**Background**

Contract spraying firms treat paddy, orchards and steep fields where tractors cannot go. One such operator wants a battery multirotor drone that spreads granular fertiliser and seed and also sprays liquids. It runs its own fleet, moves it by pickup and pays for every repair. We expect to build 300 a year.

**Goals**

- Carry a 50 kg payload. The dry hopper holds at least 65 L.
- Spread granules of 0.5 to 6 mm over an 8 m swath, at up to 35 kg/min.
- Spray 10 L/min. The liquid tank is a separate order and takes the hopper's place.
- Hover for 6 minutes fully loaded.
- Total thrust at least 1.6 times take-off weight.
- Show the pilot how much dry load remains.
- Change battery and payload in the field without tools.

**Constraints**

- Mass with battery and spreading equipment: 46 kg.
- Rotor drives rated for 12.4 kW continuous at 68.4 V.
- In flight trim, at most 3.2 m across either way and 1 m high. Packed for the pickup, at most 1.6 x 0.8 m on the floor.
- One person packs and unpacks it by hand, with no more than 100 N on any control. It must refuse to start unless it is safely set up.
- It uses the fleet's packs: 68.4 V, 30 Ah, 13.5 kg, case 270 x 114 x 278 mm, 334 mm over a guide rib on each narrow side, with a plug that faces down from an overhang.
- Fully loaded landings at 2 g.
- Fertiliser dust, pesticide and daily hosing. Electrical units sealed to IP67.
- Works cost of €6,500 without battery.

The maker has a general machine shop and an assembly hall, and buys from regional foundries, forges, moulders, sheet-metal, composite, coating and electronics firms.

# The design

### What 96 kg in the air asks for

Machine and payload make 46 + 50 = 96 kg, or 235 N a rotor with four rotors. I size each rotor for 440 N, which gives 4 x 440 / 942 = 1.87 times the weight. That thrust is the main load case for arms and frame. The others are 490 N of payload and a 2 g landing.

The packs are given, so hover time depends on rotor area. A 1,219 mm rotor makes 440 N at 3,200 rpm with 23 N m. Scaled to 235 N, that is 2,340 rpm, 12.3 N m and 3.0 kW. Four take 12 kW at the shafts, about 13.4 kW from the battery at 90 % efficiency. Using 80 % of 2,052 Wh gives 7.3 minutes. Rotors of 900 mm would need 35 % more power and last 5.4 minutes.

### Choices that set the layout

| Question | Chosen | Alternative and why it loses |
|---|---|---|
| Rotors | Four of 1,219 mm | Six fit 3.2 m only at about 1,067 mm. They gain 15 % area but need two more motors, controllers, arms and locks, which the cost aim rules out |
| Folding | Hinge axes rolled 7.5° | Upright axes lay both tubes of a side along one rail, 10 mm apart in height; the tubes are 45 mm thick |
| Arm lock | Toggle with sprung link | A threaded sleeve collects grit and its tightness depends on the operator |
| Arm tube | Carbon, 335 g | The same tube in aluminium weighs 586 g |
| Frame | Bolted box section | A carbon shell is lighter, but one cracked corner scraps it |
| Hopper | Rotationally moulded | Blow-mould tooling is too dear for 300 a year |

### Arms that fold and still carry 340 N m

Full thrust bends the arm by 440 N x 774 mm = 340 N m at the hinge face. At the socket's mouth the 45 x 41 mm tube sees 307 N m / 2,780 mm³ = 110 MPa.

The hinge faces are 54 mm square. Bending tips the arm about their upper edge, 27 mm above the axis, so pin and lock together must hold 340 / 0.027 = 12.6 kN. The lock pulls with 4.5 kN and the 10 mm pin takes about 8.1 kN. The fork's ears are 12 mm thick. Their lower root, close to a screw's counterbore, is estimated at 146 MPa, still to be tested.

Each lock handle pulls two M5 screws through conical spring stacks and shuts 4.6° past dead centre. The springs give 0.5 mm, so slight wear does not slacken the arm. An acetal buckle snaps over the handle. One sensor sees the bar in its hook, another sees the handle pressed home. Both must report on all four arms before the motors arm.

### A frame that the hopper drops through

Two rails and two beams of 60 x 30 x 2 mm box meet in milled corners. At full thrust a rail bends by up to 440 N x 670 mm = 295 N m at the rear load cell, which is 55 MPa in the full box and about 65 MPa across the 9 mm hole for the cell's lead. The inner faces of the rails are 350 mm apart, so hopper and battery drop between them. The hopper stands on four load cells, which weigh what remains. Spring plungers keep hopper and battery down.

Bent 25 mm tubes form the legs. At 2 g each foot takes 471 N, up to 97 mm off the tube's line: 46 N m, or 60 MPa. Two cross tubes tie the legs and carry the radars.

### Motors, blades and the two payload systems

| Drive | Needed | Available |
|---|---|---|
| Rotor | 12.3 N m hover, 23 N m full thrust | 13 N m rated, 23 N m peak |
| Spreading disc | 2.5 N m at 40 kg/min and 800 rpm | 2.6 N m rated, 3.5 N m peak |
| Nozzle disc | 0.23 N m at 5 L/min and 14,000 rpm | 0.27 N m rated |
| Metering gate | To be tested with damp granules | 4 N m rated: 2 N m servo x 74/28 = 5.3 N m, less losses |

Two 6002 bearings carry each rotor; the lower one takes the thrust. At 3,200 rpm a blade of 0.28 kg, centred 0.26 m out, pulls 8.2 kN. Its 8 mm screw is held on both sides, so it shears at 82 MPa. A 7075 tang takes most of the pull out of the nylon.

The spreader hangs from the hopper's throat on a bayonet. A toothed gate meters the granules, and a belt drives the 436 mm disc. Two pumps behind the battery feed a centrifugal nozzle under each rear arm.

### How the pieces are made for 300 machines

| Pieces | Material | Process | What it asks of the shape |
|---|---|---|---|
| Rails, beams | 6061 | Sawn box, drilled | Constant section |
| Corners, forks, sockets | 6061 | Milled | Tool radii, few set-ups |
| Lock handles | 7075 | Milled | Plan and side profiles |
| Hinge pins, lock bars, trunnions | 42CrMo4 | Turned | Round; flats milled on bars and trunnions |
| Motor clamps | 6061 | Own extrusions, sawn and milled | One section for several pieces |
| Decks, gussets, braces | 5052 | Laser | Flat; gussets and braces threaded in their edges |
| Hub and corner plates, blade tangs | 7075 | Laser | Flat |
| Motor bases, bells; shafts | 6061; 303 | Turned | Bell's and shaft's seats each cut in one chucking; the base's bearing seats from both sides |
| Blades | PA6-GF30 | Injection moulded round core and tang | Core keeps thick sections sound |
| Leg tees | A356 | Gravity die cast | Draft, reamed bores |
| Covers, lid | ASA | Injection moulded | Even walls, draft |
| Hopper | HDPE | Rotationally moulded | Round edges, 3.2 mm wall |
| Spreader housing, collar, disc | PA6-GF30 | Injection moulded | Draft |
| Gate, pinion, agitator | 304 | Laser; agitator also bent | 2 mm sheet |

Stators with their magnet rings, the smaller motors, controllers, carbon tubes, pumps, radars, load cells, bearings and fasteners are bought.

### Leads and hoses through a moving hinge

Four pairs of 10 mm² leads carry about 50 A each through the rear beam, rails, corners and arm tubes. They lie in a wide twist inside each tube, which draws tight as the arm folds. The hoses enter the rear beam through 23 x 16 mm slots in its floor. These are the frame's weak section, estimated at 145 MPa at full thrust and 167 MPa in a hard yaw, still to be tested.

### Assembly and field repair

The frame is joined first, then come tail and pumps, arms, legs, nose, hopper, propellers and battery. Each arm is built on the bench and pinned in its fork. Single-pole plugs pass the ducts, so an arm's power leads can be drawn out without cutting. The upper corner plates close the wells once the leads are in. In the field the spreader unplugs and turns off by hand; then the hopper lifts out.

### Check against the brief

The changes called for below are not yet in the model that follows; they and the buyer's answer on mass hold up its release.

- **Payload 50 kg:** the legs work out, but only with their present length and feet. The frame's fatigue life at fork ears, beam slots and rail holes is to be worked out; flight to be tested.
- **Hopper 65 L:** about 72 L, to be tested by filling.
- **Spreading:** granule size, 8 m swath and 35 kg/min to be tested. The motor cannot hold full flow at its top speed of 1,300 rpm, so heavy rates run at 800 rpm or less.
- **Spraying 10 L/min:** to be tested; 12 L/min at 14,000 rpm would take the nozzle motors' whole rating of 0.27 N m.
- **Mass 46 kg:** missed. The pieces add up to about 51 kg, still to be weighed. The buyer is asked whether 51 kg will do; if not, the pieces must lose 5 kg between them.
- **Hover 6 minutes:** about 6.8 at 101 kg, to be tested.
- **Thrust 1.6 times weight:** 1.78 at 101 kg, to be tested on a stand.
- **12.4 kW continuous:** met, 4 x 3.1 kW. At 101 kg hover takes 13 kW, so the motors run over their rating until about 3 kg has been spread. If that mass stands, each motor must be rated for the hover power measured on the stand, by this sum 13 / 4 = 3.25 kW, which may add weight and cost.
- **Size in flight:** met, 2,899 x 2,749 x 878 mm.
- **Packed size:** met, about 1,450 x 710 mm with the blades folded and the lock handles pressed shut again; left open, they make it about 850 mm wide. Nothing on the machine holds the folded blades for the drive, so four loose straps, one for each rotor's pair, must be supplied with it.
- **Hand force 100 N:** about 70 N at the lock handles. The arm clip's 110 N come to about 60 N at the motor. Both to be tested.
- **No start unless set up:** missed in part. Eight sensors cover the arm locks, but none sees the plungers of battery, hopper and spreader. Each of the five needs a switch, and the motors may arm only when every one in use reports its pin in its hole; that costs five sensors and another pole in the spreader's plug. A hopper set down on top of its two sprung-out pins would look locked even then, but it cannot rest on all four load cells. The motors therefore arm only when all four feel the weight of hopper or tank.
- **Tool-free changes, remaining load:** the changes are met for battery, hopper and spreader by plungers and bayonet. The load cells also feel climbs and gusts, so their reading in flight is to be tested against known loads. The change to the liquid tank is to be tested with that tank.
- **Fleet's packs:** 334 mm over the ribs pass between rails 350 mm apart. The plug, the ribs' shape and the plungers' holes in them are assumed and must be checked on a real pack.
- **2 g landing:** to be tested; at 101 kg the leg works out at 62 MPa, which must be worked out again once the legs have grown and the feet have moved.
- **IP67:** missed in part, and to be tested unit by unit. The covers only shed water. The rotor motors are open to spray and the adapter board is only varnished, so windings and board must be potted. Finishes, plastics and seals are still to be tried in fertiliser and pesticide.
- **Cost:** not costed; every piece must be priced for 300 a year before release. Four rotors, sawn sections, laser-cut plates and the rotationally moulded hopper serve it.

There are three more weaknesses. A quadcopter cannot fly on after losing a rotor. The flight controller therefore holds it inside a fence round the cleared field, set in from the edge by the distance it can travel as it falls, and does not let the motors arm until the fence is set. That distance is still to be worked out and may leave a strip untreated. With both front arms folded and both rear arms out it can tip backward, so the arms are folded one side at a time, front arm first. With battery and hopper off it can also tip forward if both rear arms go first. One slip could drop it on someone, so the rear feet must move back and the front feet forward until it stands in any order, laden or bare; how far, and what that does to the legs' load, is to be worked out. The spreader's shaft end clears flat ground by only 30 mm, too little for a rough field. The legs must grow, for which the height limit leaves 122 mm; until then it needs a clean take-off spot.

design.py (build123d, millimetres) builds the pieces and their assembly, and ends with product, the parts list, where each made piece names the folder of its shop programs. Its other words: bodies: what moves as one, the first standing still; joins: how the copies of a body hold; joints: a tree, each at 0 in the pose drawn; stops: copies that meet at the end of a range; couples: gears, screws, belts and cables; followers: pushed along until they touch; cables: drawn only; order: each copy with the way it comes from, and how far; show: about six seconds of the product at work; limbs: a latch, tab or flap that bends as part of its piece; yearly: how many are made in a year; spec: the ratings, loads, sizes and flows of such a product; drives: what moves each axis; tools: tool points with their payload; balances: it walks, flies, swims or balances. Part 1 of 6:

FILE: design.py
import math
from functools import cache

from build123d import *


# An outline is a list of corners (u, v) or (u, v, radius); a turned profile is a list of (r, z).
UP, DOWN, RIGHT, LEFT, AFT, FORE = (0, 0, 1), (0, 0, -1), (1, 0, 0), (-1, 0, 0), (0, 1, 0), (0, -1, 0)
PITCH = {3: 0.5, 4: 0.7, 5: 0.8, 6: 1.0, 8: 1.25}  # ISO 261 coarse threads
CLEAR = {3: 3.4, 4: 4.5, 5: 5.5, 6: 6.6, 8: 8.4}  # ISO 273 clearance holes
SIDES = (1, -1)
QUARTERS = [(1, -1), (-1, -1), (1, 1), (-1, 1)]  # front right, front left, rear right, rear left

# Arms
MOTOR_X, MOTOR_Y = 840, 765
ARM_ANGLE = 38  # from the cross axis
ARM_LENGTH = 774  # hinge face to rotor axis
ARM_STEP = 5  # the front tubes lie this far above the frame's middle, the rear tubes below it
TUBE_D, TUBE_WALL, TUBE_END = 45, 2, 42
HINGE_ROLL = 7.5  # lifts the folded front arm and drops the folded rear arm
FOLD = 133

# Frame
FRAME_Z = 536
BOX_W, BOX_H, BOX_WALL, BOX_R = 30, 60, 2, 1
RAIL_X, RAIL_LENGTH = 190, 440
BEAM_Y, BEAM_LENGTH = 277, 260
SPIGOT_PLAY, SPIGOT_LENGTH, SPIGOT_BEVEL, SPIGOT_SCREWS = 0.25, 35, 1.5, (10, 25)  # the play takes up the extrusion's tolerance
DUCT_W, DUCT_H, DUCT_R, DUCT_DEPTH = 21, 38, 8.5, 56  # the cable duct in each spigot ends 1 short of the screws' tips
CORNER_HALF, CORNER_FRONT, CORNER_LOBE, CORNER_WALL = 31, 35, 51, 13
PLATE_T, CARRIER_T = 2, 3  # corner plates; decks and pump plate
LEG_SCREWS = [(-42, -23), (-14, -23)]
DECK_BOLT_X, DECK_BOLT_Y = 85, 8
FEED_X, FEED_HOLE_X, FEED_D, POLE_Z = (32, 54), (33, 59), 16, 10  # power leads pass the rear beam's wall
LOOM_D, LOOM_X, LOOM_Z, FRONT_LOOM_Z = 24, 40, 14, -10.5  # holes for the signal leads
HOSE_X, HOSE_Y = 40, -2
HOSE_SLOT_X, HOSE_SLOT = 48, (23, 16)  # the hose bends up through a slot along the rear beam, which spares the edges of the beam's floor
BRACE_X, BRACE_BOLT_Z = 74.5, -23  # the pump plate and the tail's braces are screwed to the rear beam here
CELL_SPREAD, CELL_BOLT, CELL_H, CELL_BUTTON, CELL_SPOUT = 125, 20, 18, 4, 5  # the cells straddle the load's centre
CUP_D, CUP_FLOOR_D, CUP_DEPTH = 19, 7, 9  # a foot finds its cup from 7.5 off and keeps 1.5 of play for the hopper's growth
SKID_X, SKID_W, SKID_H, SKID_T, SKID_ENDS, SKID_BOLT_X, SKID_BOLT_Y = 163, 35, 25, 4, 12, 172, 60
CONE_PROFILE = [(0, 3.8), (3.6, 3.8), (4.015, 3.2), (4.015, 0), (7, 0), (7, -2), (2, -11), (0, -11)]  # the hopper's foot
PLUNGER_D, PLUNGER_Z, PLUNGER_REACH, PLUNGER_STROKE, PLUNGER_BOLT, KEEPER_D = 8, 10, 13, 8, 14, 12  # the keeper's hole leaves the weighing free
CLIP_Y, CLIP_T, CLIP_BOLTS = 136, 20, (-8, 20)
CLIP_BORE, CLIP_JAW, CLIP_WRAP, CLIP_LIP = 49, 6.5, 34, 16  # the jaw wraps so many degrees past the tube's top and stands 4.6 into its way, which takes 110 N; the lip wraps past its bottom
CLIP_LEAF, CLIP_ROOT_X, CLIP_RELIEF, CLIP_FLEX = 5.5, 16, 5, 7.5  # a relief lets the acetal jaw spring
GUIDE_Y, GUIDE_BOLT_Z, GUIDE_LENGTH, GUIDE_REACH, GUIDE_HALF, GUIDE_WEB = 163, 21, 90, 37, 14, 7.5
GUIDE_SLOT, GUIDE_FLARE, GUIDE_FLARE_DEPTH = 12.6, 5, 16  # the mouth leads the battery's rib in from 5 off, either way
RIVET_NUT = {4: (6, 10), 5: (7, 12)}  # hole, length
BUTTON_T, BUTTON_REACH = 2, 24

# Arm hinge: x along the tube, y toward the pin, z along the pin
HINGE_HALF, HINGE_BEVEL, FORK_LENGTH = 27, 7, 24
PIN_Y, PIN_D, KNUCKLE_R, KNUCKLE_RELIEF, EAR_Z, EAR_ROOT = 33, 10, 12, 16, 15, (-16, 16.5)
FORK_BOLTS, FORK_GRIP, FORK_BORE = [(11 * a, 17.5 * b) for a, b in QUARTERS], 12, 25  # the counterbores keep clear of the ears' roots
FORK_DOWELS, DOWEL_D, DOWEL_LENGTH, DOWEL_HOLE = [(0, 21 * s) for s in SIDES], 5, 16, 4.98  # ISO 2338 m6, pressed into the corner
SOCKET_BLOCK, SOCKET_LENGTH, SLEEVE_D, SOCKET_FLOOR, SOCKET_BORE, BORE_BEVEL = 38, 76, 52, 12, 31, 1.5
SLEEVE_RIB = (6, 2, 2)  # half its foot, half its crest, its height
BUSH_D, BUSH_FLANGE, BUSH_LENGTH = 13, 1.5, 12
# The lock is a toggle. The handle pulls its link's bar into the fork's hook and lies shut 4.6 degrees past dead centre; the link's two screws are set to pull with 4.5 kN.
# They pull through stacks of conical springs that give 0.5 mm, so 0.1 mm of wear leaves 3.7 kN. On its PTFE-lined bushes the handle opens with 60 N and shuts with 70.
HOOK_AT, PIVOT_AT, TRUNNION_AT, HANDLE_OPEN = (-12, -33.2), (13, -35.2), (29, -35.2), 50
HOOK_HALF, HOOK_TOP, HOOK_WRAP, HOOK_RAMP, HOOK_PLAY = 9.5, -38.5, 35, 40, 0.8  # the ramp lifts the bar off the sensor as the handle opens
LUG_HALF, LUG_R, HANDLE_PIN_D, HANDLE_PIN_LENGTH = 5, 8, 8, 20  # ISO 8734 m6, pressed into the lug
LINK_D, LINK_Z, BAR_HALF, BAR_FLAT, TRUNNION_HALF, TRUNNION_FLAT, LINK_SCREW = 10, 15.5, 20.5, 4, 21, 3, 55
STACK_D, STACK_BORE, STACK_H, STACK_GAP = 11, 5.3, 5.7, 0.45  # four DIN 6796 M5 in series, 6.2 free
LINER_T, LINER_LENGTH = 1, 4  # ISO 3547 wrapped bushes in the handle's cheeks
SENSOR_D, SENSOR_LENGTH, SENSOR_Y = 4, 12, HOOK_AT[1] + LINK_D / 2 + 1  # it sees the bar lie in the hook
HANDLE_HALF, HANDLE_FACE, HANDLE_BACK, HANDLE_SLOT_X, HANDLE_END = 9.5, -48.5, -43.5, 41, 150
HANDLE_PLAN = [(4, -44, 6), (36, -44, 30), (50, HANDLE_FACE, 30), (HANDLE_END - 10, HANDLE_FACE, 20), (HANDLE_END, -51.5), (HANDLE_END, -47), (HANDLE_END - 10, HANDLE_BACK, 20), (46, HANDLE_BACK, 6), (37, -HINGE_HALF, 2),
               (26, -HINGE_HALF, 2), (21, -27.6, 6), (10.5, -27.6, 6)]
HANDLE_SIDE = [(-30, -HANDLE_HALF), (52, -HANDLE_HALF, 40), (100, 3, 40), (HANDLE_END + 5, 3), (HANDLE_END + 5, 24), (126, 24, 20), (106, 17, 30), (72, 30, 20), (51, 30, 4), (47, HANDLE_HALF, 5.5), (-30, HANDLE_HALF)]
BUCKLE_X, BUCKLE_T, BUCKLE_ROLL, BUCKLE_LEAF, BUCKLE_ROOT, BUCKLE_BARB, BUCKLE_FLEX = 128, 10, 6, 2.9, (8, 31), (-46.3, 26.8), 4.6  # a snap finger over the shut handle's end, on a collar round the tube
BUCKLE_SCREW_X, BUCKLE_LUG, BUCKLE_SLIT, BUCKLE_SLIT_ANGLE = -30, 7, 1.6, 25
HANDLE_SENSOR_Z, HANDLE_SENSOR_GAP, SENSOR_BOSS, SENSOR_LEAD_HOLE = 7.5, 0.8, 4.5, 6  # a second sensor, screwed into the buckle, loses the handle once it is 0.4 degrees open
SENSOR_PITCH, SENSOR_THREAD = 0.5, 13.5  # the sensor's M4 x 0.5 barrel
TUBE_SCREW_X = 27
PIN_PROFILE = [(0, 3), (7.5, 3), (8, 2.5), (8, 0), (4.98, 0), (4.98, -53), (4.4, -53.6), (4, -53.6), (4, -65.2), (3.2, -66), (0, -66)]
BUSH_PROFILE = [(5.02, 1.2), (5.32, BUSH_FLANGE), (9, BUSH_FLANGE), (9, 0), (6.513, 0), (6.513, 1 - BUSH_LENGTH), (6.2, -BUSH_LENGTH), (5.02, -BUSH_LENGTH)]

# Motor pod: x along the tube, z up, origin where the rotor axis meets the tube's
RING_R, CLAMP_HALF, CLAMP_LUG, CLAMP_GAP = 26, 34, 9, 0.5
CLAMP_FROM, CLAMP_TO, CLAMP_BOLT_X, CLAMP_BOLT_Y, BOSS_HALF = -52, 42, 17, 29, 7
FLANGE_T, FLANGE_BOLT_Y, MOTOR_BOLT_X = 3, 30, 32
PAD_HALF, PAD_Z, PAD_FROM, PAD_TO, PAD_STEP = 17, -42, -36, 30, -34
STRAP_X, STRAP_LENGTH, STRAP_BOLT_X, STRAP_SLOT_X, STRAP_SLOT_W, STRAP_RIB_Z = -148, 46, 17.5, 8, 6.5, -31
SADDLE_PIN_X, SADDLE_PIN_LENGTH = -42, 6  # a dowel in the tube's wall sets the rotor's axis upright
LEAD_HOLE_D, LEAD_BUSH_LENGTH, NOZZLE_LEAD_D, NOZZLE_SLEEVE_LENGTH = 21, 12, 7, 32  # power and signal leads rise through tube, saddle and deck
DECK_Z, DECK_T, DECK_R = 26, 3, 55
POD_Z = DECK_Z + DECK_T
CASE_FROM, CASE_TO, CASE_TOP, CASE_ROOF, CASE_BEVEL, CASE_BOLT_X = -190, -76, 55, 47, 5, -84
NECK_TO, NECK_HALF, NECK_TOP, NECK_WALL = -58, 15, 42, 3
FIN_FIRST, FIN_PITCH, FIN_GROOVES, FIN_GROOVE_W, FIN_DEPTH = -92, 7, 8, 4.4, 4.5
ESC_FROM, ESC_TO, ESC_HALF, ESC_Z = -180, -94, 21, 31
PHASE_Y, PHASE_Z, PHASE_D = (-7.4, 0, 7.4), 34, 5.5
GLAND_X, GLAND_EARS, GLAND_SQUEEZE = (-66, -51), (-57.7, -53.2), 0.3

# Motor: 111 x 22 stator, two 6002 bearings
SHAFT_D, BEARING_D, BEARING_W, BEARING_Z = 15, 32, 9, (37, 67)
FIXED_SEAT, FLOATING_SEAT, WAVE_H = 31.99, 32.02, 1.5  # the lower ring is pressed and takes the thrust; the upper slides on a wave spring
STATOR_D, STATOR_H, STATOR_Z, TOWER_D, STATOR_BOLT_R = 111, 22, 55.5, 40, 24.5
RIM_Z, WELL_Z, WELL_R = 49, 39, (29, 48)
SLOT_COUNT, SLOT_R, SLOT_W = 30, (53, 60), 7
BASE_PROFILE = [(25, POD_Z), (52, POD_Z), (52, 37), (62, 47), (62, RIM_Z), (WELL_R[0], RIM_Z), (WELL_R[0], STATOR_Z), (20, STATOR_Z), (20, 75.5), (19.5, 76),
                (16.4, 76), (FLOATING_SEAT / 2, 75.6), (FLOATING_SEAT / 2, 67 - WAVE_H), (14, 67 - WAVE_H), (14, 46), (FIXED_SEAT / 2, 46), (FIXED_SEAT / 2, 37), (16.5, 36.5), (25, 36.5)]
BELL_D, BELL_TOP, BELL_ROOF, HUB_Z, VENT_R, VENT_D, VENT_PATTERN = 126, 86, 83, 93, 40, 22, (6, 30)
BELL_PROFILE = [(61.4, 51), (BELL_D / 2, 51), (BELL_D / 2, 83), (60, BELL_TOP), (22, BELL_TOP), (22, HUB_Z), (8, HUB_Z), (7.5, HUB_Z - 0.5), (7.5, BELL_ROOF), (58, BELL_ROOF), (58, 79.5), (61, 79.5), (61, 51.4)]
BELL_SEAM, SEAM_W, SEAM_DEPTH = 80.5, 1.5, 0.6  # the groove round the bell's top
NOTCH_R, NOTCH_W, NOTCH_ANGLE, NOTCH_Z = 61, 10, 32, 82.5  # six air slots in the bell's rim
INLET_ANGLES, INLET_W, INLET_H = (0, 90, 270), 30, 5  # air inlets in the base's foot
SHAFT_PROFILE = [(0, HUB_Z + 3), (9.5, HUB_Z + 3), (10, HUB_Z + 2.5), (10, HUB_Z), (7.52, HUB_Z), (7.52, 84), (7.503, 83), (7.503, 38.1), (7.1, 37.3), (0, 37.3)]  # k5 seats; it ends 0.3 short, so that its screw clamps the inner rings
SHAFT_THREAD = 12
SPACER_PROFILE = [(7.55, 76), (9.6, 76), (9.9, 76.3), (9.9, BELL_ROOF - 0.3), (9.6, BELL_ROOF), (7.55, BELL_ROOF)]
BEARING_TUBE_PROFILE = [(7.55, BEARING_Z[0] + BEARING_W), (9.5, BEARING_Z[0] + BEARING_W), (9.5, BEARING_Z[1]), (7.55, BEARING_Z[1])]
END_WASHER_PROFILE = [(3.3, 37), (9.9, 37), (9.9, 34.3), (9.6, 34), (3.3, 34)]

# Propeller
PROP_D, PIVOT_R, BLADE_FOLD, BLADE_STOP = 1219, 40, 85, 100
HUB_T, HUB_BOSS, HUB_GAP, HUB_PLATE_T, HUB_BOLT_R = 6, 18.5, 16, 4, 15.5
HUB_PILOT, PIVOT_HOLE = 20.1, 8.1
PIVOT_D, PIVOT_SHOULDER, PIVOT_THREAD = 8, 25, 11  # ISO 7379; the shoulder ends inside the hub, so the nut sets the friction
HUB_OUTLINE = [(PIVOT_R + 17, -12, 13), (PIVOT_R + 17, 12, 13), (0, 25, 40), (-PIVOT_R - 17, 12, 13), (-PIVOT_R - 17, -12, 13), (0, -25, 40)]
ROOT_H, ROOT_R, EYE_D = 12.8, 18, 11
BLADE_Z = HUB_Z + HUB_T + HUB_GAP / 2
BLADE_SPAN = PROP_D / 2 - PIVOT_R
# distance from the pivot, leading edge, chord, pitch angle, camber, thickness, share of the shank's full section
BLADE_ROWS = [(0, 17, 34, 0, 0, 12.2, 1), (18, 17, 34, 0, 0, 12.4, 1), (35, 17, 34, 1, 0, 12.8, 1), (60, 19, 42, 9, 0.6, 12.4, 0.5), (90, 22, 62, 17, 1.8, 11.6, 0), (125, 25, 84, 20, 3, 10.6, 0),
              (165, 26, 88, 18.5, 3.4, 9.8, 0), (215, 25, 82, 16, 3.2, 8.8, 0), (280, 23, 73, 13, 2.8, 7.6, 0), (350, 20, 64, 10.5, 2.4, 6.4, 0), (420, 17, 55, 9, 2, 5.3, 0),
              (485, 13, 46, 7.5, 1.6, 4.2, 0), (535, 9, 38, 6.5, 1.2, 3.3, 0), (BLADE_SPAN, 2, 26, 6, 0.8, 2.2, 0)]  # solid and 8 % thick or more, so that it does not flutter under 4300 rpm
# A 7075 tang, moulded into the root, carries two thirds of the blade's pull (4.2 kN in loaded hover, 8.2 at full speed) to the bush. The nylon runs through its ten slots and sees 28 MPa in hover, 54 at full speed.
TANG_T, TANG_R, TANG_FLANK, TANG_TAIL = 3, 15, [(14, 14), (51.5, 13.8, 2.5)], [(51.5, 3.5, 1), (60, 5.5, 1.5)]  # half of it; the tail is a dovetail
TANG_SLOT_W, TANG_SLOTS = 5.2, [(12.5, 7.2, 6.5), (20.5, 6.6, 7.2), (28.5, 6.2, 7.6), (36.5, 5.9, 8), (44.8, 5.6, 8)]  # along, to each side, length across the blade
BLADE_BUSH_PROFILE = [(4.05, -ROOT_H / 2), (5.2, -ROOT_H / 2), (5.515, -5.5), (5.515, TANG_T / 2), (6, TANG_T / 2), (6, ROOT_H / 2), (4.05, ROOT_H / 2)]  # pressed into the tang up to its shoulder
# The shop moulds no nylon this thick in one shot without voids, so each blade is moulded round a core of the same nylon, a third as thick
CORE_ROWS, CORE_FROM, CORE_SHARE, CORE_CHORD = BLADE_ROWS[2:10], 53, 1 / 3, ((0.07, 0.78), (0.12, 0.88))  # of the foil's and of the shank's chord
PIP_CHORD, PIP_TIP, PIP_TAPER, PIP_PLAY, FLOW_CHORD, FLOW_D = (0.15, 0.7), 0.6, 18, 0.2, 0.42, 4  # pips on both faces centre the core in the mould, and holes even out the melt's pressure
CORE_GATE, CORE_GATE_Y, CORE_GATE_Z = 2.4, 9, -0.8  # the core is gated beside its dovetail

# Lamp: z along the tube from its end
LAMP_PROFILE = [(17, -7), (19.8, -7), (20.4, -6), (20.4, 0), (23, 0), (23, 3), (20.6, 3), (20.6, 7.5), (20.1, 8), (4, 8), (4, 1), (17, 1)]
LAMP_FACE, LAMP_SCREW_R, LAMP_BOARD_D, BOARD_T = 8, 13.5, 37, 1.6
LAMP_LEAD_D, LAMP_BUSH_BORE = 3, 2.6  # the bush is threaded on the lead before its plug, grips it and keeps water out of the lens
LENS_Z, LENS_D, LENS_LENGTH, LENS_WALL, LENS_ROUND = 3, 46, 35, 2.2, 11
LENS_PRISMS, PRISM_R, PRISM_W, PRISM_H = 16, (6, 19), 2, 0.8

# Nozzle, in the pod's frame
NOZZLE_BOLTS, HOSE_D, HOSE_AT = [(22 * a, 12 * b) for a, b in QUARTERS], 12, 28.5
HOSE_HOLE_D, HOSE_SLEEVE_LENGTH = 15, 27
MOUNT_FROM, MOUNT_TO, MOUNT_HALF, MOUNT_T, MOUNT_BOSS_D, MOUNT_END = -36, 40, 20, 6, 38, -83
MOUNT_RIB_HALF, MOUNT_RIB_TIP = 4, -24
STALK_D, STALK_WALL, STALK_TOP, STALK_END, STALK_SCREWS = 24, 2, -52, -208, (-73, -191)
VALVE_LEAD_Z, VALVE_LEAD_HOLE = -178, 5
HEAD_D, HEAD_TOP, HEAD_FLOOR, HEAD_CHAMBER, HEAD_BOLT_R, HEAD_FEED_Z = 52, -212, -246, -249, 22, -254
NOZZLE_CAP_PROFILE = [(12.55, -186), (15, -186), (16, -187), (16, -196), (26, -198, 8), (26, HEAD_TOP), (17.9, HEAD_TOP), (17.9, -213.5), (17.4, -214), (5, -214), (5, STALK_END), (12.05, STALK_END), (12.05, -186.5)]
HEAD_PROFILE = [(18.5, HEAD_TOP), (25.5, HEAD_TOP), (26, -212.5), (26, -260), (18, -263), (18, -267), (13, -267), (13, HEAD_CHAMBER), (5, HEAD_CHAMBER), (5, HEAD_FLOOR), (18.05, HEAD_FLOOR), (18.05, -212.5)]
HEAD_GROOVES = (-226, -243)
ATOMISER_D, ATOMISER_Z, ATOMISER_T, ATOMISER_HUB, ATOMISER_VANES = 86, -276, 2.4, 8, 16

# Landing gear: each loop lies in a plane that leans in
LEG_D, LEG_WALL, LEG_BEND_R, LEG_LEAN = 25, 2, 56, 10
FOOT_X, FOOT_Y, FOOT_D, FOOT_BORE, FOOT_LENGTH = 260, 255.5, 46, 24.4, 46
LEG_PATH = [(291, 482), (352, 138), (322, FOOT_D / 2), (212, FOOT_D / 2), (122, 98)]  # y, z of one half
LEG_BOLT_Z, CROSS_Z, CROSS_D, CROSS_WALL = 464, 222, 16, 1.5
LEG_SOCKET_OUTLINE = [(-52, 0), (10, 0), (13, -50.5, 2), (-23, -57, 2), (-26, -42, 8), (-52, -12, 3)]
LEG_SOCKET_Y = (-36.5, 3.5)
TEE_PLAY = 0.03
TEE_LENGTH, TEE_REACH, TEE_WALL, TEE_SLIT, TEE_BOLTS = 50, 52, 3.5, 2, [(-22.5, 21.5), (-22.5, -16)]
RADAR_HALF, CHEEK_T, RADAR_LEAN = 31, 8, 10
CHEEK_OUTLINE = [(30, -12, 3), (30, 0, 3), (21, 48, 3), (10, 48, 3), (-14, 6, 8), (-14, -18, 4), (-42, -22, 3), (-42, -35, 3), (18, -35, 3), (18, -14, 4)]
SHORT_CHEEK_OUTLINE = [*CHEEK_OUTLINE[:5], (-14, -14, 6), (18, -14, 4)]
RADAR_BOLTS, ALTIMETER_BOLTS = [(23, 10), (17, 40)], [(10, -29), (-35, -29)]

# Nose and tail
SHELL_T, SHELL_DRAFT, CREASE_Z, WING_Z, CROWN_Z, CHIN_Z, KEEL_Z = 2.5, 2, 540, 578, 598.5, 497, 490
NOSE_PLAN = [(87, -452), (152, -412), (166, -362), (191, -344), (191, -331), (175, -314), (134, -314), (133, -293)]  # right half, at the crease
CHIN_SETBACK = [17, 11, 4, 3, 2, 1.2, 1.2, 1.2, 1.2]  # of each face from the front round to the back
KEEL_SETBACK = [9, 9, 6, 4, 3, 2, 1, 1, 1]
WING_PLAN = [(120, -470), (220, -470), (220, -280), (126, -280), (147, -350)]
BROW, COVER_BLEND = [(-452, 588), (-415, CROWN_Z)], 4
DOME_AT, DOME_R, DOME_H = (92, -348), 50, 28
WINDOW = [(-49, 500, 5), (49, 500, 5), (48, 527, 8), (38, 536, 8), (-38, 536, 8), (-48, 527, 8)]
VENT_AT, VENT_HOLE = (125, -425, 530), 6
DRAIN_Y, DRAIN_SLOT = -420, (18, 4)
RECESS_HALF, RECESS_Y, RECESS_DEPTH = 88, -386, 5  # in the tray's underside
ANTENNA_AT, ANTENNA_D, ANTENNA_H = (165, -336), 36, 50
PILLAR_LENGTH, NOSE_PILLARS, TAIL_PILLARS = 90, [(62, -400), (-62, -400), (0, -303)], [(84, 306), (-84, 306), (0, 383)]
NOSE_DECK_PLAN = [(80, -424, 6), (134, -392, 6), (134, -320, 6), (92, -300, 5), (92, -263, 4)]
GUSSET_X, GUSSET_T, GUSSET_BOLT_Z, GUSSET_BOLTS = 59, 8, 29.5, (22, 62)
GUSSET_OUTLINE = [(0, 0), (92, 0), (92, 7, 3), (66, 14.5, 20), (6, 24, 1), (6, 33.8), (0, 33.8)]
TAIL_PLAN = [(100, 293), (100, 372), (78, 395)]
BRACE_OUTLINE = [(-BOX_W, -177.5), (-18, -177.5, 2), (0, -74, 10), (7, -63, 2), (7, -45, 5), (62, -8, 3), (62, 0), (0, 0), (0, -BOX_H - 0.5), (-BOX_W, -BOX_H - 0.5)]  # from the beam's upper rear edge
BRACE_T, BRACE_WEB, BRACE_DECK_SCREWS, BRACE_PLATE_SCREWS = 8, BRACE_OUTLINE[3][0], (13, 51), (-76, -124, -172)
TAIL_NOTCH, TAIL_HOLE = (80, 494), (0, 322, 24)
CAMERA_AT, LAMP_SPACING = (0, -432, 506), 33
CONTROLLER_AT, RECEIVER_AT, WEIGH_BOX_AT, BOARD_AT = (0, -380), (108, -358), (-104, -360), (0, -332)
COMPASS_AT, RADAR_LEAD_AT, RADAR_LEAD_D, MODULE_REACH = (80, -345), (-116, -324), 11, 20
BOARD_SIZE, BOARD_HOLES, BOARD_LIFT = (106, 46), [(48 * a, 18 * b) for a, b in QUARTERS], 8 - CARRIER_T
SOCKET_Y, BAR_Y, BAR_SIZE, BAR_BOLT_X = 325, 345, (136, 14, 4), 9
CONVERTER_AT, HUB_BOX_AT, MODULE_BOLT, POTTING_T = (-48, 369), (48, 369), 22, 2
WELL_D, WELL_DEPTH, WELL_WALL = 10.5, 9, 2.75  # the busbar screws stand in capped wells of the potting, so the socket can be changed
MODULE_SIZE, SUPPLY_Z, SUPPLY_COLLAR, SUPPLY_PLUG, SUPPLY_LEAD_D = (56, 28), 5.5, 4, 9, 3  # converter and payload driver are plugged to the bars' pigtails

# Battery and pumps
BATTERY_HALF, BATTERY_Y, BATTERY_Z = 135, (140, 254), (312, 590)
RIB_T, RIB_TIP, RIB_EDGE = 12, 2, [(139, 320), (147, 360), (147, 470), (160, 490), (167, 526)]  # the rib's slopes centre the pack and push the plungers back
PLUG_PLAY, BATTERY_GRIP_Y = 0.8, 206  # the socket's contacts float, so the guides alone carry the pack
PUMP_Y, PUMP_Z, METER_Z, PUMP_FEET, METER_FEET = 285, 365, 450, (64, 94), 24
PLATE_WINDOWS = [(48, PUMP_Z + 22, METER_Z - 18), (58, METER_Z + 18, METER_Z + 54)]  # half width, from, to

# Hopper
HOPPER_Y, HOPPER_WALL, HOPPER_ROUND, NECK_ROUND = -30, 3.2, 10, 6
CELL_Y = (HOPPER_Y - CELL_SPREAD, HOPPER_Y + CELL_SPREAD)
BELLY_PLAN = [(106, -258), (156, -185), (156, 95), (125, 130)]
FUNNEL_ANGLE, THROAT_D, THROAT_Z, THROAT_END = 28, 112.4, 157, 142.8
BELLY_CHIN = [(0, -258, 355), (100, -258, 355), (0, -200, 226)]
SHOULDER_PLAN, SHOULDER_Z = [(128, -282), (204, -92), (204, 135)], FRAME_Z + BOX_H / 2 + CELL_H - CUP_DEPTH - CONE_PROFILE[-1][1] + SKID_T
SHOULDER_FACETS = [[(0, -282, 650), (100, -282, 650), (0, -257, 714)], [(0, -257, 714), (100, -257, 714), (0, -212, 768)], [(128, -282, 650), (119, -257, 714), (204, -92, 690)],
                   [(138, -225, 741), (204, -92, 701), (102, -212, 770)], [(204, -92, 701), (204, 135, 701), (158, 0, 732)]]
CROWN_PLAN, HOPPER_TOP = [(101, -209), (158, -66), (158, 112), (130, 131)], 820
LID_Y, RIDGE_SIZE, FILLER_SIZE, FILLER_R, FILLER_FROM, FILLER_Z, FILLER_LIP = -162, (150, 34), (230, 214), 40, 30, 827.6, 12  # one mouth of 206 x 190 takes a sack or an arm
LID_T, LID_SKIRT, LID_RAMP, LID_OPEN = 2.5, 8, (11, 3), 100
GASKET_W, GASKET_T, GASKET_FREE = 4, 2.9, 4
LID_TOP = FILLER_Z + GASKET_T + LID_T
LID_HINGES, LID_HINGE_Y, LID_HINGE_X, LID_SCREW_Y = (45, -45), 20, 15, (7, 49)
CATCH_POST_Y = FILLER_FROM + FILLER_SIZE[1] + 12  # a turn button on this post holds the lid down on its gasket
GRIP_Y, GRIP_X, GRIP_TOP = 113, 56, 878

# Spreader, about its own axis
GUARD_D, GUARD_Z, SPREADER_T, CONE_R, GATE_Z, COLLAR_Z, COLLAR_R = 320, 62, 3, (86, 66), 134, 157, 61
DRIVE_BOX = [(-114, -34, 6), (-36, -34, 6), (-36, 77, 6), (-114, 77, 6)]
TUNNEL_R, PORT_R, PORT_ANGLE, GATE_TURN = 22, (24, 50), 76, 80
GEAR_MODULE, GATE_TEETH, PINION_TEETH, PINION_ANGLE, GEAR_T = 1.5, 74, 28, 30 * 360 / 74, 2
SPINDLE_SEAT, SEAT_STOCK = 21.96, 0.4  # 608 bearings, pressed
TOWER_RIBS, TOWER_RIB_T = [(30, 20.5), (120, 23.5)], 2  # angle to each side, reach; they tie the bearings' tower to the tunnel's wall, so that the belt's pull leaves the spindle upright
GATE_PLAY, THROAT_GASKET = 0.4, (50.5, 56.4, 5)  # the gap over the gate is under the finest granule; the foam ring's radii and free height
HORN_D, HORN_BOLT_R, HORN_PILOT, HORN_GLAND = 19, 7, 6, (21.6, 2)  # an O-ring in this gland seals the horn
SPINDLE_BEARINGS, GEARMOTOR_X, GEARMOTOR_BOLT_R = (84, 122), -85, 17.5
BELT_Z, BELT_PITCH, PULLEY_TEETH, PULLEY_HUB = 75, 5, 20, (22, -12, -8.5)  # belt 270-5GT-9 on two equal pulleys, good for 4.2 N m; the motor's has a hub for its set screw
GEARMOTOR_D, GEARMOTOR_LENGTH, GEARMOTOR_PILOT, GEARMOTOR_SHAFT, BELT_TAKE_UP = 42, 64, 25, (8, 3.5), 1.2
HOOD_PLAY, HOOD_T = 0.6, 1.8  # the housing's roof rises in a closed hood over the motor
MOTOR_POSTS, MOTOR_POST_LENGTH, MOTOR_PLATE = [(x, s * y) for x, y in ((-103.5, 21.5), (-59, 12.3)) for s in SIDES], 45, (-109.4, -53, -27, 27, 4)
COLLAR_POSTS = [(-97.5, -26), (-105, 68), (-64, -25)]
# The spreader hangs on a bayonet: three screw heads on the hopper's throat ride up ramps in the collar and squeeze the foam ring. With its plunger pulled it turns off by hand, and the hopper lifts out.
STUD_ANGLES, STUD_Z, BAYONET_TURN = (-7, 98, 248), 150, 14  # uneven, so that it goes on one way only
BAYONET_SLOT = [(-11, -3.8, 3.5), (11.2, -3.8, 3.5), (11.2, 5.5), (12.2, 8), (2.2, 8), (2.2, 5.3, 1), (-4.8, 3.5, 5), (-11, 3.5, 3.5)]  # round the collar and up from the studs
INDEX_ANGLE, INDEX_R, INDEX_PIN, INDEX_HOLE, INDEX_THREAD, INDEX_STROKE = 30, 62.4, 4, 4.5, 5.5, 5
EAR_R, EAR_ANGLES = 72, (15, 95)
COVER_BOSS, COVER_GASKET = 10.5, (3, 2, 1.4)  # the gasket's width, free and squeezed height
TUNNEL_SCREWS, TUNNEL_BOSS = [(TUNNEL_R + 3, 0), (-25, TUNNEL_R + 3), (-25, -TUNNEL_R - 3)], 5.8
COVER_SCREWS, COVER_T = [(-121, -26), (-121, 68), (-88, -41), (-60, 84)], 1.5
BOX_DRAFT, CONNECTOR_X, CONNECTOR_Z, CONNECTOR_D, CONNECTOR_BACK, CONNECTOR_LENGTH = 0.6, -90, 82, 20, 9, 54
DISC_D, DISC_Z, DISC_T, DISC_VANES, VANE_H = 436, 43, 2.6, 6, 8  # the vanes run 7 under the cover's screws, more than the largest granule
DISC_BOSS, DISC_CONE = (27, 10), (10.6, 17, 7)  # the cone under the disc shields its nut
# The disc is moulded on to a knurled steel hub, which takes the spindle's flat and the nut's pull and carries the V-ring
DISC_HUB_D, DISC_HUB_Z, DISC_HUB_GROOVE, V_RING_D, V_RING_Z = 20, 67, 47, 15, 56
DISC_HUB_PROFILE = [(0, DISC_Z), (DISC_HUB_D / 2, DISC_Z), (DISC_HUB_D / 2, V_RING_Z), (V_RING_D / 2, V_RING_Z), (V_RING_D / 2, DISC_HUB_Z - 1.5), (V_RING_D / 2 - 0.6, DISC_HUB_Z), (0, DISC_HUB_Z)]
SPINDLE_FLAT, SPINDLE_FLAT_Z, AGITATOR_Z, AGITATOR_T, AGITATOR_FLAT = 3.2, 85, 146.5, 2, 2.3
SPINDLE_PROFILE = [(0, 158), (2.4, 158), (3, 157.4), (3, AGITATOR_Z), (5.6, AGITATOR_Z), (6, AGITATOR_Z - 1), (6, 131.2), (5.2, 129), (3.99, 129), (3.99, DISC_Z - 11.7), (3.2, DISC_Z - 12.5),
                   (0, DISC_Z - 12.5)]  # a 20 degree cone leads it into the lip seal
DISTANCE_PROFILE = [(4.1, SPINDLE_BEARINGS[0] + 7), (5.9, SPINDLE_BEARINGS[0] + 7), (5.9, SPINDLE_BEARINGS[1]), (4.1, SPINDLE_BEARINGS[1])]
AGITATOR_HALF, AGITATOR_BEND, AGITATOR_R, AGITATOR_WING, AGITATOR_W, AGITATOR_HOLE = 18, 50, 4, 20, 14, 6.3


def polar(r, angle):
    return r * math.cos(math.radians(angle)), r * math.sin(math.radians(angle))


def ring(r, count, first=0):
    return [polar(r, first + 360 * k / count) for k in range(count)]


def at_z(points, z):
    return [(p[0], p[1], z) for p in points]


def both_sides(half):
    """A whole plan, anticlockwise, from its right half."""
    return [*half, *[(-p[0], *p[1:]) for p in reversed(half)]]


def oblong(u0, u1, v0, v1, r=0):
    return [(u0, v0, r), (u1, v0, r), (u1, v1, r), (u0, v1, r)]


def outline(points, plane=Plane.XY):
    """The face within these corners, each rounded by its radius."""
    corners = [Vector(p[0], p[1]) for p in points]
    edges, ends = [], []
    for k, (p, here) in enumerate(zip(points, corners)):
        back, on = (corners[k - 1] - here).normalized(), (corners[(k + 1) % len(corners)] - here).normalized()
        r, half = (p[2] if len(p) > 2 else 0), math.radians(back.get_angle(on)) / 2
        ends.append((here + back * r / math.tan(half), here + on * r / math.tan(half)) if r else (here, here))
        if r:
            edges.append(Edge.make_three_point_arc(ends[-1][0], here + (back + on).normalized() * (r / math.sin(half) - r), ends[-1][1]))
    edges += [Edge.make_line(a[1], b[0]) for a, b in zip(ends, ends[1:] + ends[:1]) if (a[1] - b[0]).length > 1e-6]
    face = Face(Wire.combine(edges)[0])
    return plane * (face if face.normal_at().Z > 0 else -face)


def inset(points, by):
    """An anticlockwise outline with each side moved in by one distance, or by its own (the side that ends at that corner)."""
    by = by if isinstance(by, list) else [by] * len(points)
    out = []
    for k, p in enumerate(points):
        after = (k + 1) % len(points)
        here, a, b = Vector(p[0], p[1]), by[k], by[after]
        u, v = (here - Vector(*points[k - 1][:2])).normalized(), (Vector(*points[after][:2]) - here).normalized()
        turn = u.cross(v).Z
        moved = here + (v * a - u * b) / turn
        out.append((moved.X, moved.Y, max(p[2] - math.copysign(1, turn) * (a + b) / 2, 0.4)) if len(p) > 2 and p[2] else (moved.X, moved.Y))
    return out


def tiers(*levels, plane=Plane.XY):
    """A solid with straight sides through outlines at their heights."""
    return Solid.make_loft([outline(points, plane.offset(z)).outer_wire() for points, z in levels], ruled=True)


def drafted(points, z0, z1, angle=1, plane=Plane.XY):
    """A prism that narrows from z0 to z1 by the mould's draft."""
    return tiers((points, z0), (inset(points, abs(z1 - z0) * math.tan(math.radians(angle))), z1), plane=plane)


def peg(d, z0, z1, at=(0, 0), angle=1):
    """A round boss or core pin of diameter d at z0, with draft toward z1."""
    return Solid.make_cone(d / 2, d / 2 - abs(z1 - z0) * math.tan(math.radians(angle)), abs(z1 - z0), Plane((*at, z0), z_dir=(0, 0, z1 - z0)))


def rod(d, length, start, along=UP):
    return Solid.make_cylinder(d / 2, length, Plane(start, z_dir=along))


def slab(points, z0, z1, plane=Plane.XY):
    return Solid.extrude(outline(points, plane.offset(z0)), plane.z_dir * (z1 - z0))


def holes(d, depth, mouths, along=DOWN):
    add([rod(d, depth, mouth, along) for mouth in mouths], mode=Mode.SUBTRACT)


def tapped(d, depth, mouths, along=DOWN):
    """Blind threads, with the core drilled three pitches deeper."""
    holes(d, depth, mouths, along)
    holes(round(d - PITCH[d], 1), depth + 3 * PITCH[d], mouths, along)


def lead_in(d, mouths, along=DOWN, size=0.5):
    """A 45 degree chamfer at the mouth of a bore."""
    add([Solid.make_cone(d / 2 + size, d / 2 - 0.2, size + 0.2, Plane(mouth, z_dir=along)) for mouth in mouths], mode=Mode.SUBTRACT)


def spin(profile):
    revolve(outline(profile, Plane.XZ), Axis.Z)


def seams(d, heights):
    """Shallow grooves round a turned piece."""
    for z in heights:
        revolve(outline(oblong(d / 2 - SEAM_DEPTH, d, z, z + SEAM_W), Plane.XZ), Axis.Z, mode=Mode.SUBTRACT)


def seat(point, axis=UP, x=None):
    """The place of a piece whose z points along axis."""
    return Plane(point, x_dir=x, z_dir=axis).location if x else Plane(point, z_dir=axis).location


def spot(place, *point):
    return (place * Pos(*point)).position


def way(place, direction):
    return spot(place, *direction) - place.position


def hinge_plane(sx, sy):
    along, across = polar(1, ARM_ANGLE)
    tube, side = Vector(sx * along, sy * across), Vector(sx * across, -sy * along)
    level, rise = polar(1, HINGE_ROLL)
    origin = Vector(sx * MOTOR_X, sy * MOTOR_Y, FRAME_Z - sy * ARM_STEP) - tube * ARM_LENGTH
    return Plane(origin, x_dir=tube, z_dir=tube.cross(side * level + Vector(0, 0, -sy * rise)))


def leg_point(y, z):
    return Vector(FOOT_X - (z - FOOT_D / 2) * math.tan(math.radians(LEG_LEAN)), y, z)


def on_leg(z):
    """The axis of the front right leg at this height."""
    (y0, z0), (y1, z1) = LEG_PATH[:2]
    return leg_point(-(y0 + (y1 - y0) * (z - z0) / (z1 - z0)), z)


HINGES = [hinge_plane(*q).location for q in QUARTERS]
PODS = [seat(spot(h, ARM_LENGTH, 0, 0), UP, way(h, RIGHT)) for h in HINGES]
CORNER_AT = Vector(RAIL_X, -BEAM_Y, FRAME_Z)
FORK_SEAT = Pos(-CORNER_AT) * HINGES[0] * Pos(-FORK_LENGTH, 0, 0)  # on the front right corner
FOLDED = HINGES[0] * Pos(0, PIN_Y, 0) * Rot(0, 0, FOLD) * Pos(0, -PIN_Y, 0)
IN_CLIP = spot(FOLDED, (CLIP_Y - FOLDED.position.Y) / way(FOLDED, RIGHT).Y, 0, 0) - Vector(RAIL_X + BOX_W / 2, CLIP_Y, FRAME_Z)
LEG_POINTS = [leg_point(-y, z) for y, z in LEG_PATH] + [leg_point(y, z) for y, z in reversed(LEG_PATH)]
LEG_DOWN = (LEG_POINTS[1] - LEG_POINTS[0]).normalized()
TEE_ANGLE = 90 - LEG_DOWN.get_angle(Vector(RIGHT))
CROSS_LENGTH = round(2 * on_leg(CROSS_Z).X - 32)
SPIGOT_HALF, SPIGOT_TOP = BOX_W / 2 - BOX_WALL - SPIGOT_PLAY, BOX_H / 2 - BOX_WALL - SPIGOT_PLAY
RAIL_END, BEAM_END = BEAM_Y - RAIL_LENGTH / 2, BEAM_LENGTH / 2 - RAIL_X  # shoulders, from the corner's origin
CORNER_SCREWS = [(0, RAIL_END + s) for s in SPIGOT_SCREWS] + [(BEAM_END - s, 0) for s in SPIGOT_SCREWS]
FEEDS = [(a * x, b * POLE_Z) for a, b in QUARTERS for x in FEED_HOLE_X]
HOSE_SLOTS = [(s * HOSE_SLOT_X, HOSE_Y) for s in SIDES]
FRAME_TOP, FRAME_BOTTOM = FRAME_Z + BOX_H / 2, FRAME_Z - BOX_H / 2
PINION_AT = polar(GEAR_MODULE * (GATE_TEETH + PINION_TEETH) / 2, PINION_ANGLE)


# ---------------------------------------------------------------- frame

def box_section(length, plane):
    with BuildPart() as box:
        with BuildSketch(plane):
            RectangleRounded(BOX_W, BOX_H, BOX_R)
            Rectangle(BOX_W - 2 * BOX_WALL, BOX_H - 2 * BOX_WALL, mode=Mode.SUBTRACT)
        extrude(amount=length / 2, both=True)
    return box.part


def mirrored(piece, plane):
    with BuildPart() as other:
        add(piece)
        mirror(about=plane, mode=Mode.REPLACE)
    return other.part


PLUNGER_BOLTS = [(-4, s * PLUNGER_BOLT) for s in SIDES]


@cache
def make_side_rail_right():
    with BuildPart() as rail:
        add(box_section(RAIL_LENGTH, Plane.XZ))
        holes(CLEAR[6], BOX_H, [(0, s * (RAIL_LENGTH / 2 - k), BOX_H / 2) for s in SIDES for k in SPIGOT_SCREWS])
        holes(RIVET_NUT[4][0], BOX_WALL, [(0, y + s * CELL_BOLT, BOX_H / 2) for y in CELL_Y for s in SIDES])
        holes(RIVET_NUT[4][0], BOX_WALL, [(x, y + across, BOX_H / 2) for y in (HOPPER_Y, GUIDE_Y) for x, across in PLUNGER_BOLTS])
        holes(9, BOX_WALL, [(0, y, BOX_H / 2) for y in CELL_Y])  # load cell leads
        for side, d, spots in ((1, 4, [(s * CLIP_Y, s * z) for s in SIDES for z in CLIP_BOLTS]), (-1, 5, [(GUIDE_Y, s * GUIDE_BOLT_Z) for s in SIDES])):
            holes(CLEAR[d], BOX_WALL, [(side * BOX_W / 2, y, z) for y, z in spots], (-side, 0, 0))
            holes(d + 4, BOX_WALL, [(-side * BOX_W / 2, y, z) for y, z in spots], (side, 0, 0))  # the screw's head passes the far wall
    return rail.part


@cache
def make_side_rail_left():
    return mirrored(make_side_rail_right(), Plane.YZ)


def plain_beam(deck_side):
    with BuildPart() as beam:
        add(box_section(BEAM_LENGTH, Plane.YZ))
        holes(CLEAR[6], BOX_H, [(s * (BEAM_LENGTH / 2 - k), 0, BOX_H / 2) for s in SIDES for k in SPIGOT_SCREWS])
        holes(RIVET_NUT[5][0], BOX_WALL, [(s * DECK_BOLT_X, DECK_BOLT_Y, deck_side * BOX_H / 2) for s in SIDES], (0, 0, -deck_side))
    return beam.part


@cache
def make_front_beam():
    with BuildPart() as beam:
        add(plain_beam(-1))
        holes(LOOM_D, BOX_WALL, [(s * LOOM_X, BOX_W / 2, FRONT_LOOM_Z) for s in SIDES], FORE)
        holes(RIVET_NUT[4][0], BOX_WALL, [(s * GUSSET_X, BOX_W / 2, GUSSET_BOLT_Z - BOX_H / 2) for s in SIDES], FORE)
    return beam.part


@cache
def make_rear_beam():
    with BuildPart() as beam:
        add(plain_beam(1))
        holes(RIVET_NUT[5][0], BOX_WALL, [(s * BRACE_X, -BOX_W / 2, BRACE_BOLT_Z) for s in SIDES], AFT)
        holes(RIVET_NUT[4][0], BOX_WALL, [(s * BRACE_X, BOX_W / 2, BRACE_BOLT_Z) for s in SIDES], FORE)
        holes(FEED_D, BOX_WALL, [(x, BOX_W / 2, z) for x, z in FEEDS], FORE)
        holes(LOOM_D, BOX_WALL, [(0, BOX_W / 2, LOOM_Z)], FORE)
        with BuildSketch(Plane.XY.offset(-BOX_H / 2)), Locations(HOSE_SLOTS):
            SlotOverall(*HOSE_SLOT)
        extrude(amount=BOX_WALL, mode=Mode.SUBTRACT)
    return beam.part


def fork_side(back, across):
    """A point of the corner's plan, behind the fork's seat and toward the pin's side."""
    u, v = polar(1, -ARM_ANGLE), polar(1, 90 - ARM_ANGLE)
    return FORK_SEAT.position.X - back * u[0] + across * v[0], FORK_SEAT.position.Y - back * u[1] + across * v[1]


def corner_plan(half):
    flank = (fork_side(0, CORNER_HALF)[0] - half) / polar(1, ARM_ANGLE)[0]
    front = (FORK_SEAT.position.Y + CORNER_FRONT) / polar(1, ARM_ANGLE)[0]
    rail, beam = RAIL_END + SPIGOT_LENGTH, BEAM_END - SPIGOT_LENGTH
    return [(-half, rail, 2), (-half, RAIL_END - 5, 9), (BEAM_END + 8, half, 9), (beam, half, 2), (beam, -half, 2), (-CORNER_LOBE, -half, 8.5), (-CORNER_LOBE, -CORNER_FRONT, 5),
            (*fork_side(0, -front), 4), (*fork_side(0, CORNER_HALF), 1), (*fork_side(flank, CORNER_HALF), 9), (half, rail, 2)]


SPIGOT_ENDS = [Plane((0, RAIL_END + SPIGOT_LENGTH, 0), x_dir=LEFT, z_dir=AFT), Plane((BEAM_END - SPIGOT_LENGTH, 0, 0), x_dir=FORE, z_dir=LEFT)]

@cache
def make_corner_right():
    with BuildPart() as corner:
        extrude(outline(corner_plan(SPIGOT_HALF)), BOX_H / 2, both=True)
        for s in SIDES:
            steps = [oblong(-20, 20, RAIL_END, RAIL_END + 40), oblong(BEAM_END - 40, BEAM_END, -20, 20)]
            add([slab(step, s * SPIGOT_TOP, s * BOX_H) for step in steps], mode=Mode.SUBTRACT)
        well = [(*p, 8.5) for p in ((-48, -9), fork_side(CORNER_WALL, -25), fork_side(CORNER_WALL, 26), (-2, 54), (-48, 11))]  # the cables turn here
        extrude(outline(well), BOX_H, both=True, mode=Mode.SUBTRACT)
        for end in SPIGOT_ENDS:
            add(slab(oblong(-DUCT_W / 2, DUCT_W / 2, -DUCT_H / 2, DUCT_H / 2, DUCT_R), 0, -DUCT_DEPTH, end), mode=Mode.SUBTRACT)
            bevels = [[(s * (SPIGOT_TOP - SPIGOT_BEVEL), 0), (s * SPIGOT_TOP, 0), (s * SPIGOT_TOP, -SPIGOT_BEVEL)] for s in SIDES]
            add([slab(bevel, -BOX_W / 2, BOX_W / 2, Plane(end.origin, x_dir=UP, z_dir=end.x_dir)) for bevel in bevels], mode=Mode.SUBTRACT)
        for s in SIDES:
            holes(6, SPIGOT_TOP - DUCT_H / 2 + 1, at_z(CORNER_SCREWS, s * SPIGOT_TOP), (0, 0, -s))
        holes(CLEAR[6], BOX_H, at_z(LEG_SCREWS, BOX_H / 2))
        holes(FORK_BORE, CORNER_WALL + 3, [FORK_SEAT.position], way(FORK_SEAT, LEFT))
        holes(6, CORNER_WALL + 4, [spot(FORK_SEAT, 0, y, z) for y, z in FORK_BOLTS], way(FORK_SEAT, LEFT))
        holes(DOWEL_HOLE, CORNER_WALL + 4, [spot(FORK_SEAT, 0, y, z) for y, z in FORK_DOWELS], way(FORK_SEAT, LEFT))
    return corner.part


@cache
def make_corner_left():
    return mirrored(make_corner_right(), Plane.YZ)


@cache
def make_corner_plate():
    with BuildPart() as plate:
        extrude(outline(corner_plan(BOX_W / 2)), PLATE_T)
        holes(CLEAR[6], PLATE_T, at_z(CORNER_SCREWS + LEG_SCREWS, PLATE_T))
    return plate.part


CLIP_SEAT = (round(IN_CLIP.X + 0.7, 1), round(IN_CLIP.Z, 1))  # the folded tube lies against the back of the bore


@cache
def make_arm_clip():
    x, y, r = *CLIP_SEAT, CLIP_BORE / 2
    top, barb, lip = y + r + CLIP_JAW, polar(r, 90 - CLIP_WRAP), polar(r, CLIP_LIP - 90)
    with BuildPart() as clip:
        with BuildSketch():
            add(outline([(0, -22), (6, -22, 2), (x + 20, y - r - 10, 4), (x + 22, top, 2), (6, top, 3), (0, 44, 10)]))
            with Locations(CLIP_SEAT):
                Circle(r, mode=Mode.SUBTRACT)
            add(outline([CLIP_SEAT, (x + lip[0], y + lip[1]), (x + 23, y - r - 3), (x + 23, y + r + 1), (x + barb[0], y + barb[1])]), mode=Mode.SUBTRACT)
            add(outline([(CLIP_ROOT_X - 2, y + r - CLIP_RELIEF, 1.9), (x, y + r - CLIP_RELIEF), (x, y + r), (x - 7, top - CLIP_LEAF, 6), (CLIP_ROOT_X - 2, top - CLIP_LEAF, 1.9)]), mode=Mode.SUBTRACT)
        extrude(amount=CLIP_T)
        tapped(4, 12, [(0, z, CLIP_T / 2) for z in CLIP_BOLTS], RIGHT)
    return clip.part


@cache
def make_battery_guide():
    top, half = BOX_H / 2, GUIDE_SLOT / 2
    mouth = top - GUIDE_FLARE_DEPTH
    with BuildPart() as guide:
        extrude(outline([(0, top - GUIDE_LENGTH), (GUIDE_REACH, top - GUIDE_LENGTH), (GUIDE_REACH, mouth), (GUIDE_REACH - GUIDE_FLARE, top), (0, top)], Plane.XZ), GUIDE_HALF, both=True)
        add(slab(both_sides([(half, top - GUIDE_LENGTH), (half, mouth), (half + GUIDE_FLARE, top)]), GUIDE_WEB, GUIDE_REACH, Plane.YZ), mode=Mode.SUBTRACT)
        holes(5, GUIDE_WEB, [(0, 0, s * GUIDE_BOLT_Z) for s in SIDES], RIGHT)
    return guide.part


BUTTON_OUTLINE = [(-8, -6, 5), (BUTTON_REACH, -5, 3), (BUTTON_REACH, 5, 3), (-8, 6, 5)]


@cache
def make_turn_button():
    with BuildPart() as button:
        extrude(outline(BUTTON_OUTLINE), BUTTON_T)
        holes(5.2, BUTTON_T, [(0, 0, BUTTON_T)])
    return button.part


# ---------------------------------------------------------------- arm hinge

def hinge_block(x0, x1):
    h, b = HINGE_HALF, HINGE_BEVEL
    return slab([(h, -h), (h, h), (b - h, h), (-h, h - b), (-h, b - h), (b - h, -h)], x0, x1, Plane.YZ)


def hook_plan():
    """The fork's hook: a seat for the bar, with a lip that wraps past the line of pull and a ramp behind it."""
    (x, y), r = HOOK_AT, LINK_D / 2 + 0.1
    lip, foot, slope = polar(r, -HOOK_WRAP), polar(r, 90 + HOOK_RAMP), polar(20, 180 + HOOK_RAMP)
    ramp = Vector(x + foot[0], y + HOOK_PLAY + foot[1])
    with BuildSketch() as plan:
        add(outline([(0, 1 - HINGE_HALF), (-FORK_LENGTH, 1 - HINGE_HALF), (-FORK_LENGTH, HOOK_TOP), (0, HOOK_TOP, 3)]))
        with Locations((x, y + HOOK_PLAY / 2)):
            SlotCenterToCenter(HOOK_PLAY, 2 * r, rotation=90, mode=Mode.SUBTRACT)
        add(outline([HOOK_AT, (ramp.X, ramp.Y), (ramp.X + slope[0], ramp.Y + slope[1]), (x + lip[0], HOOK_TOP - 5), (x + lip[0], y + lip[1])]), mode=Mode.SUBTRACT)
    return plan.sketch


def lug_plan():
    """The socket's lug for the handle's pin."""
    (x, y), h = PIVOT_AT, HINGE_HALF
    return [(0, 1 - h), (0, -h), (x - LUG_R, y - LUG_R, 6), (x + LUG_R, y - LUG_R, 7), (x + LUG_R + 1, -h, 4.2), (x + LUG_R + 7, -h), (x + LUG_R + 7, 1 - h)]


def knuckle(side):
    """The plan of a knuckle and its neck, on a block that lies toward +x or -x."""
    x, y = polar(KNUCKLE_R, 42)
    foot = side * (x + (PIN_Y + y - HINGE_HALF) * y / x)
    with BuildSketch() as plan:
        add(outline(oblong(0, side * FORK_LENGTH, 15, HINGE_HALF)))
        add(outline([(0, PIN_Y), (side * x, PIN_Y + y), (foot, HINGE_HALF), (side * 12, HINGE_HALF - 2)]))
        with Locations((0, PIN_Y)):
            Circle(KNUCKLE_R)
        fillet([plan.vertices().sort_by_distance(corner)[0] for corner in ((0, PIN_Y - KNUCKLE_R), (foot, HINGE_HALF))], 4.2)
    return plan.sketch
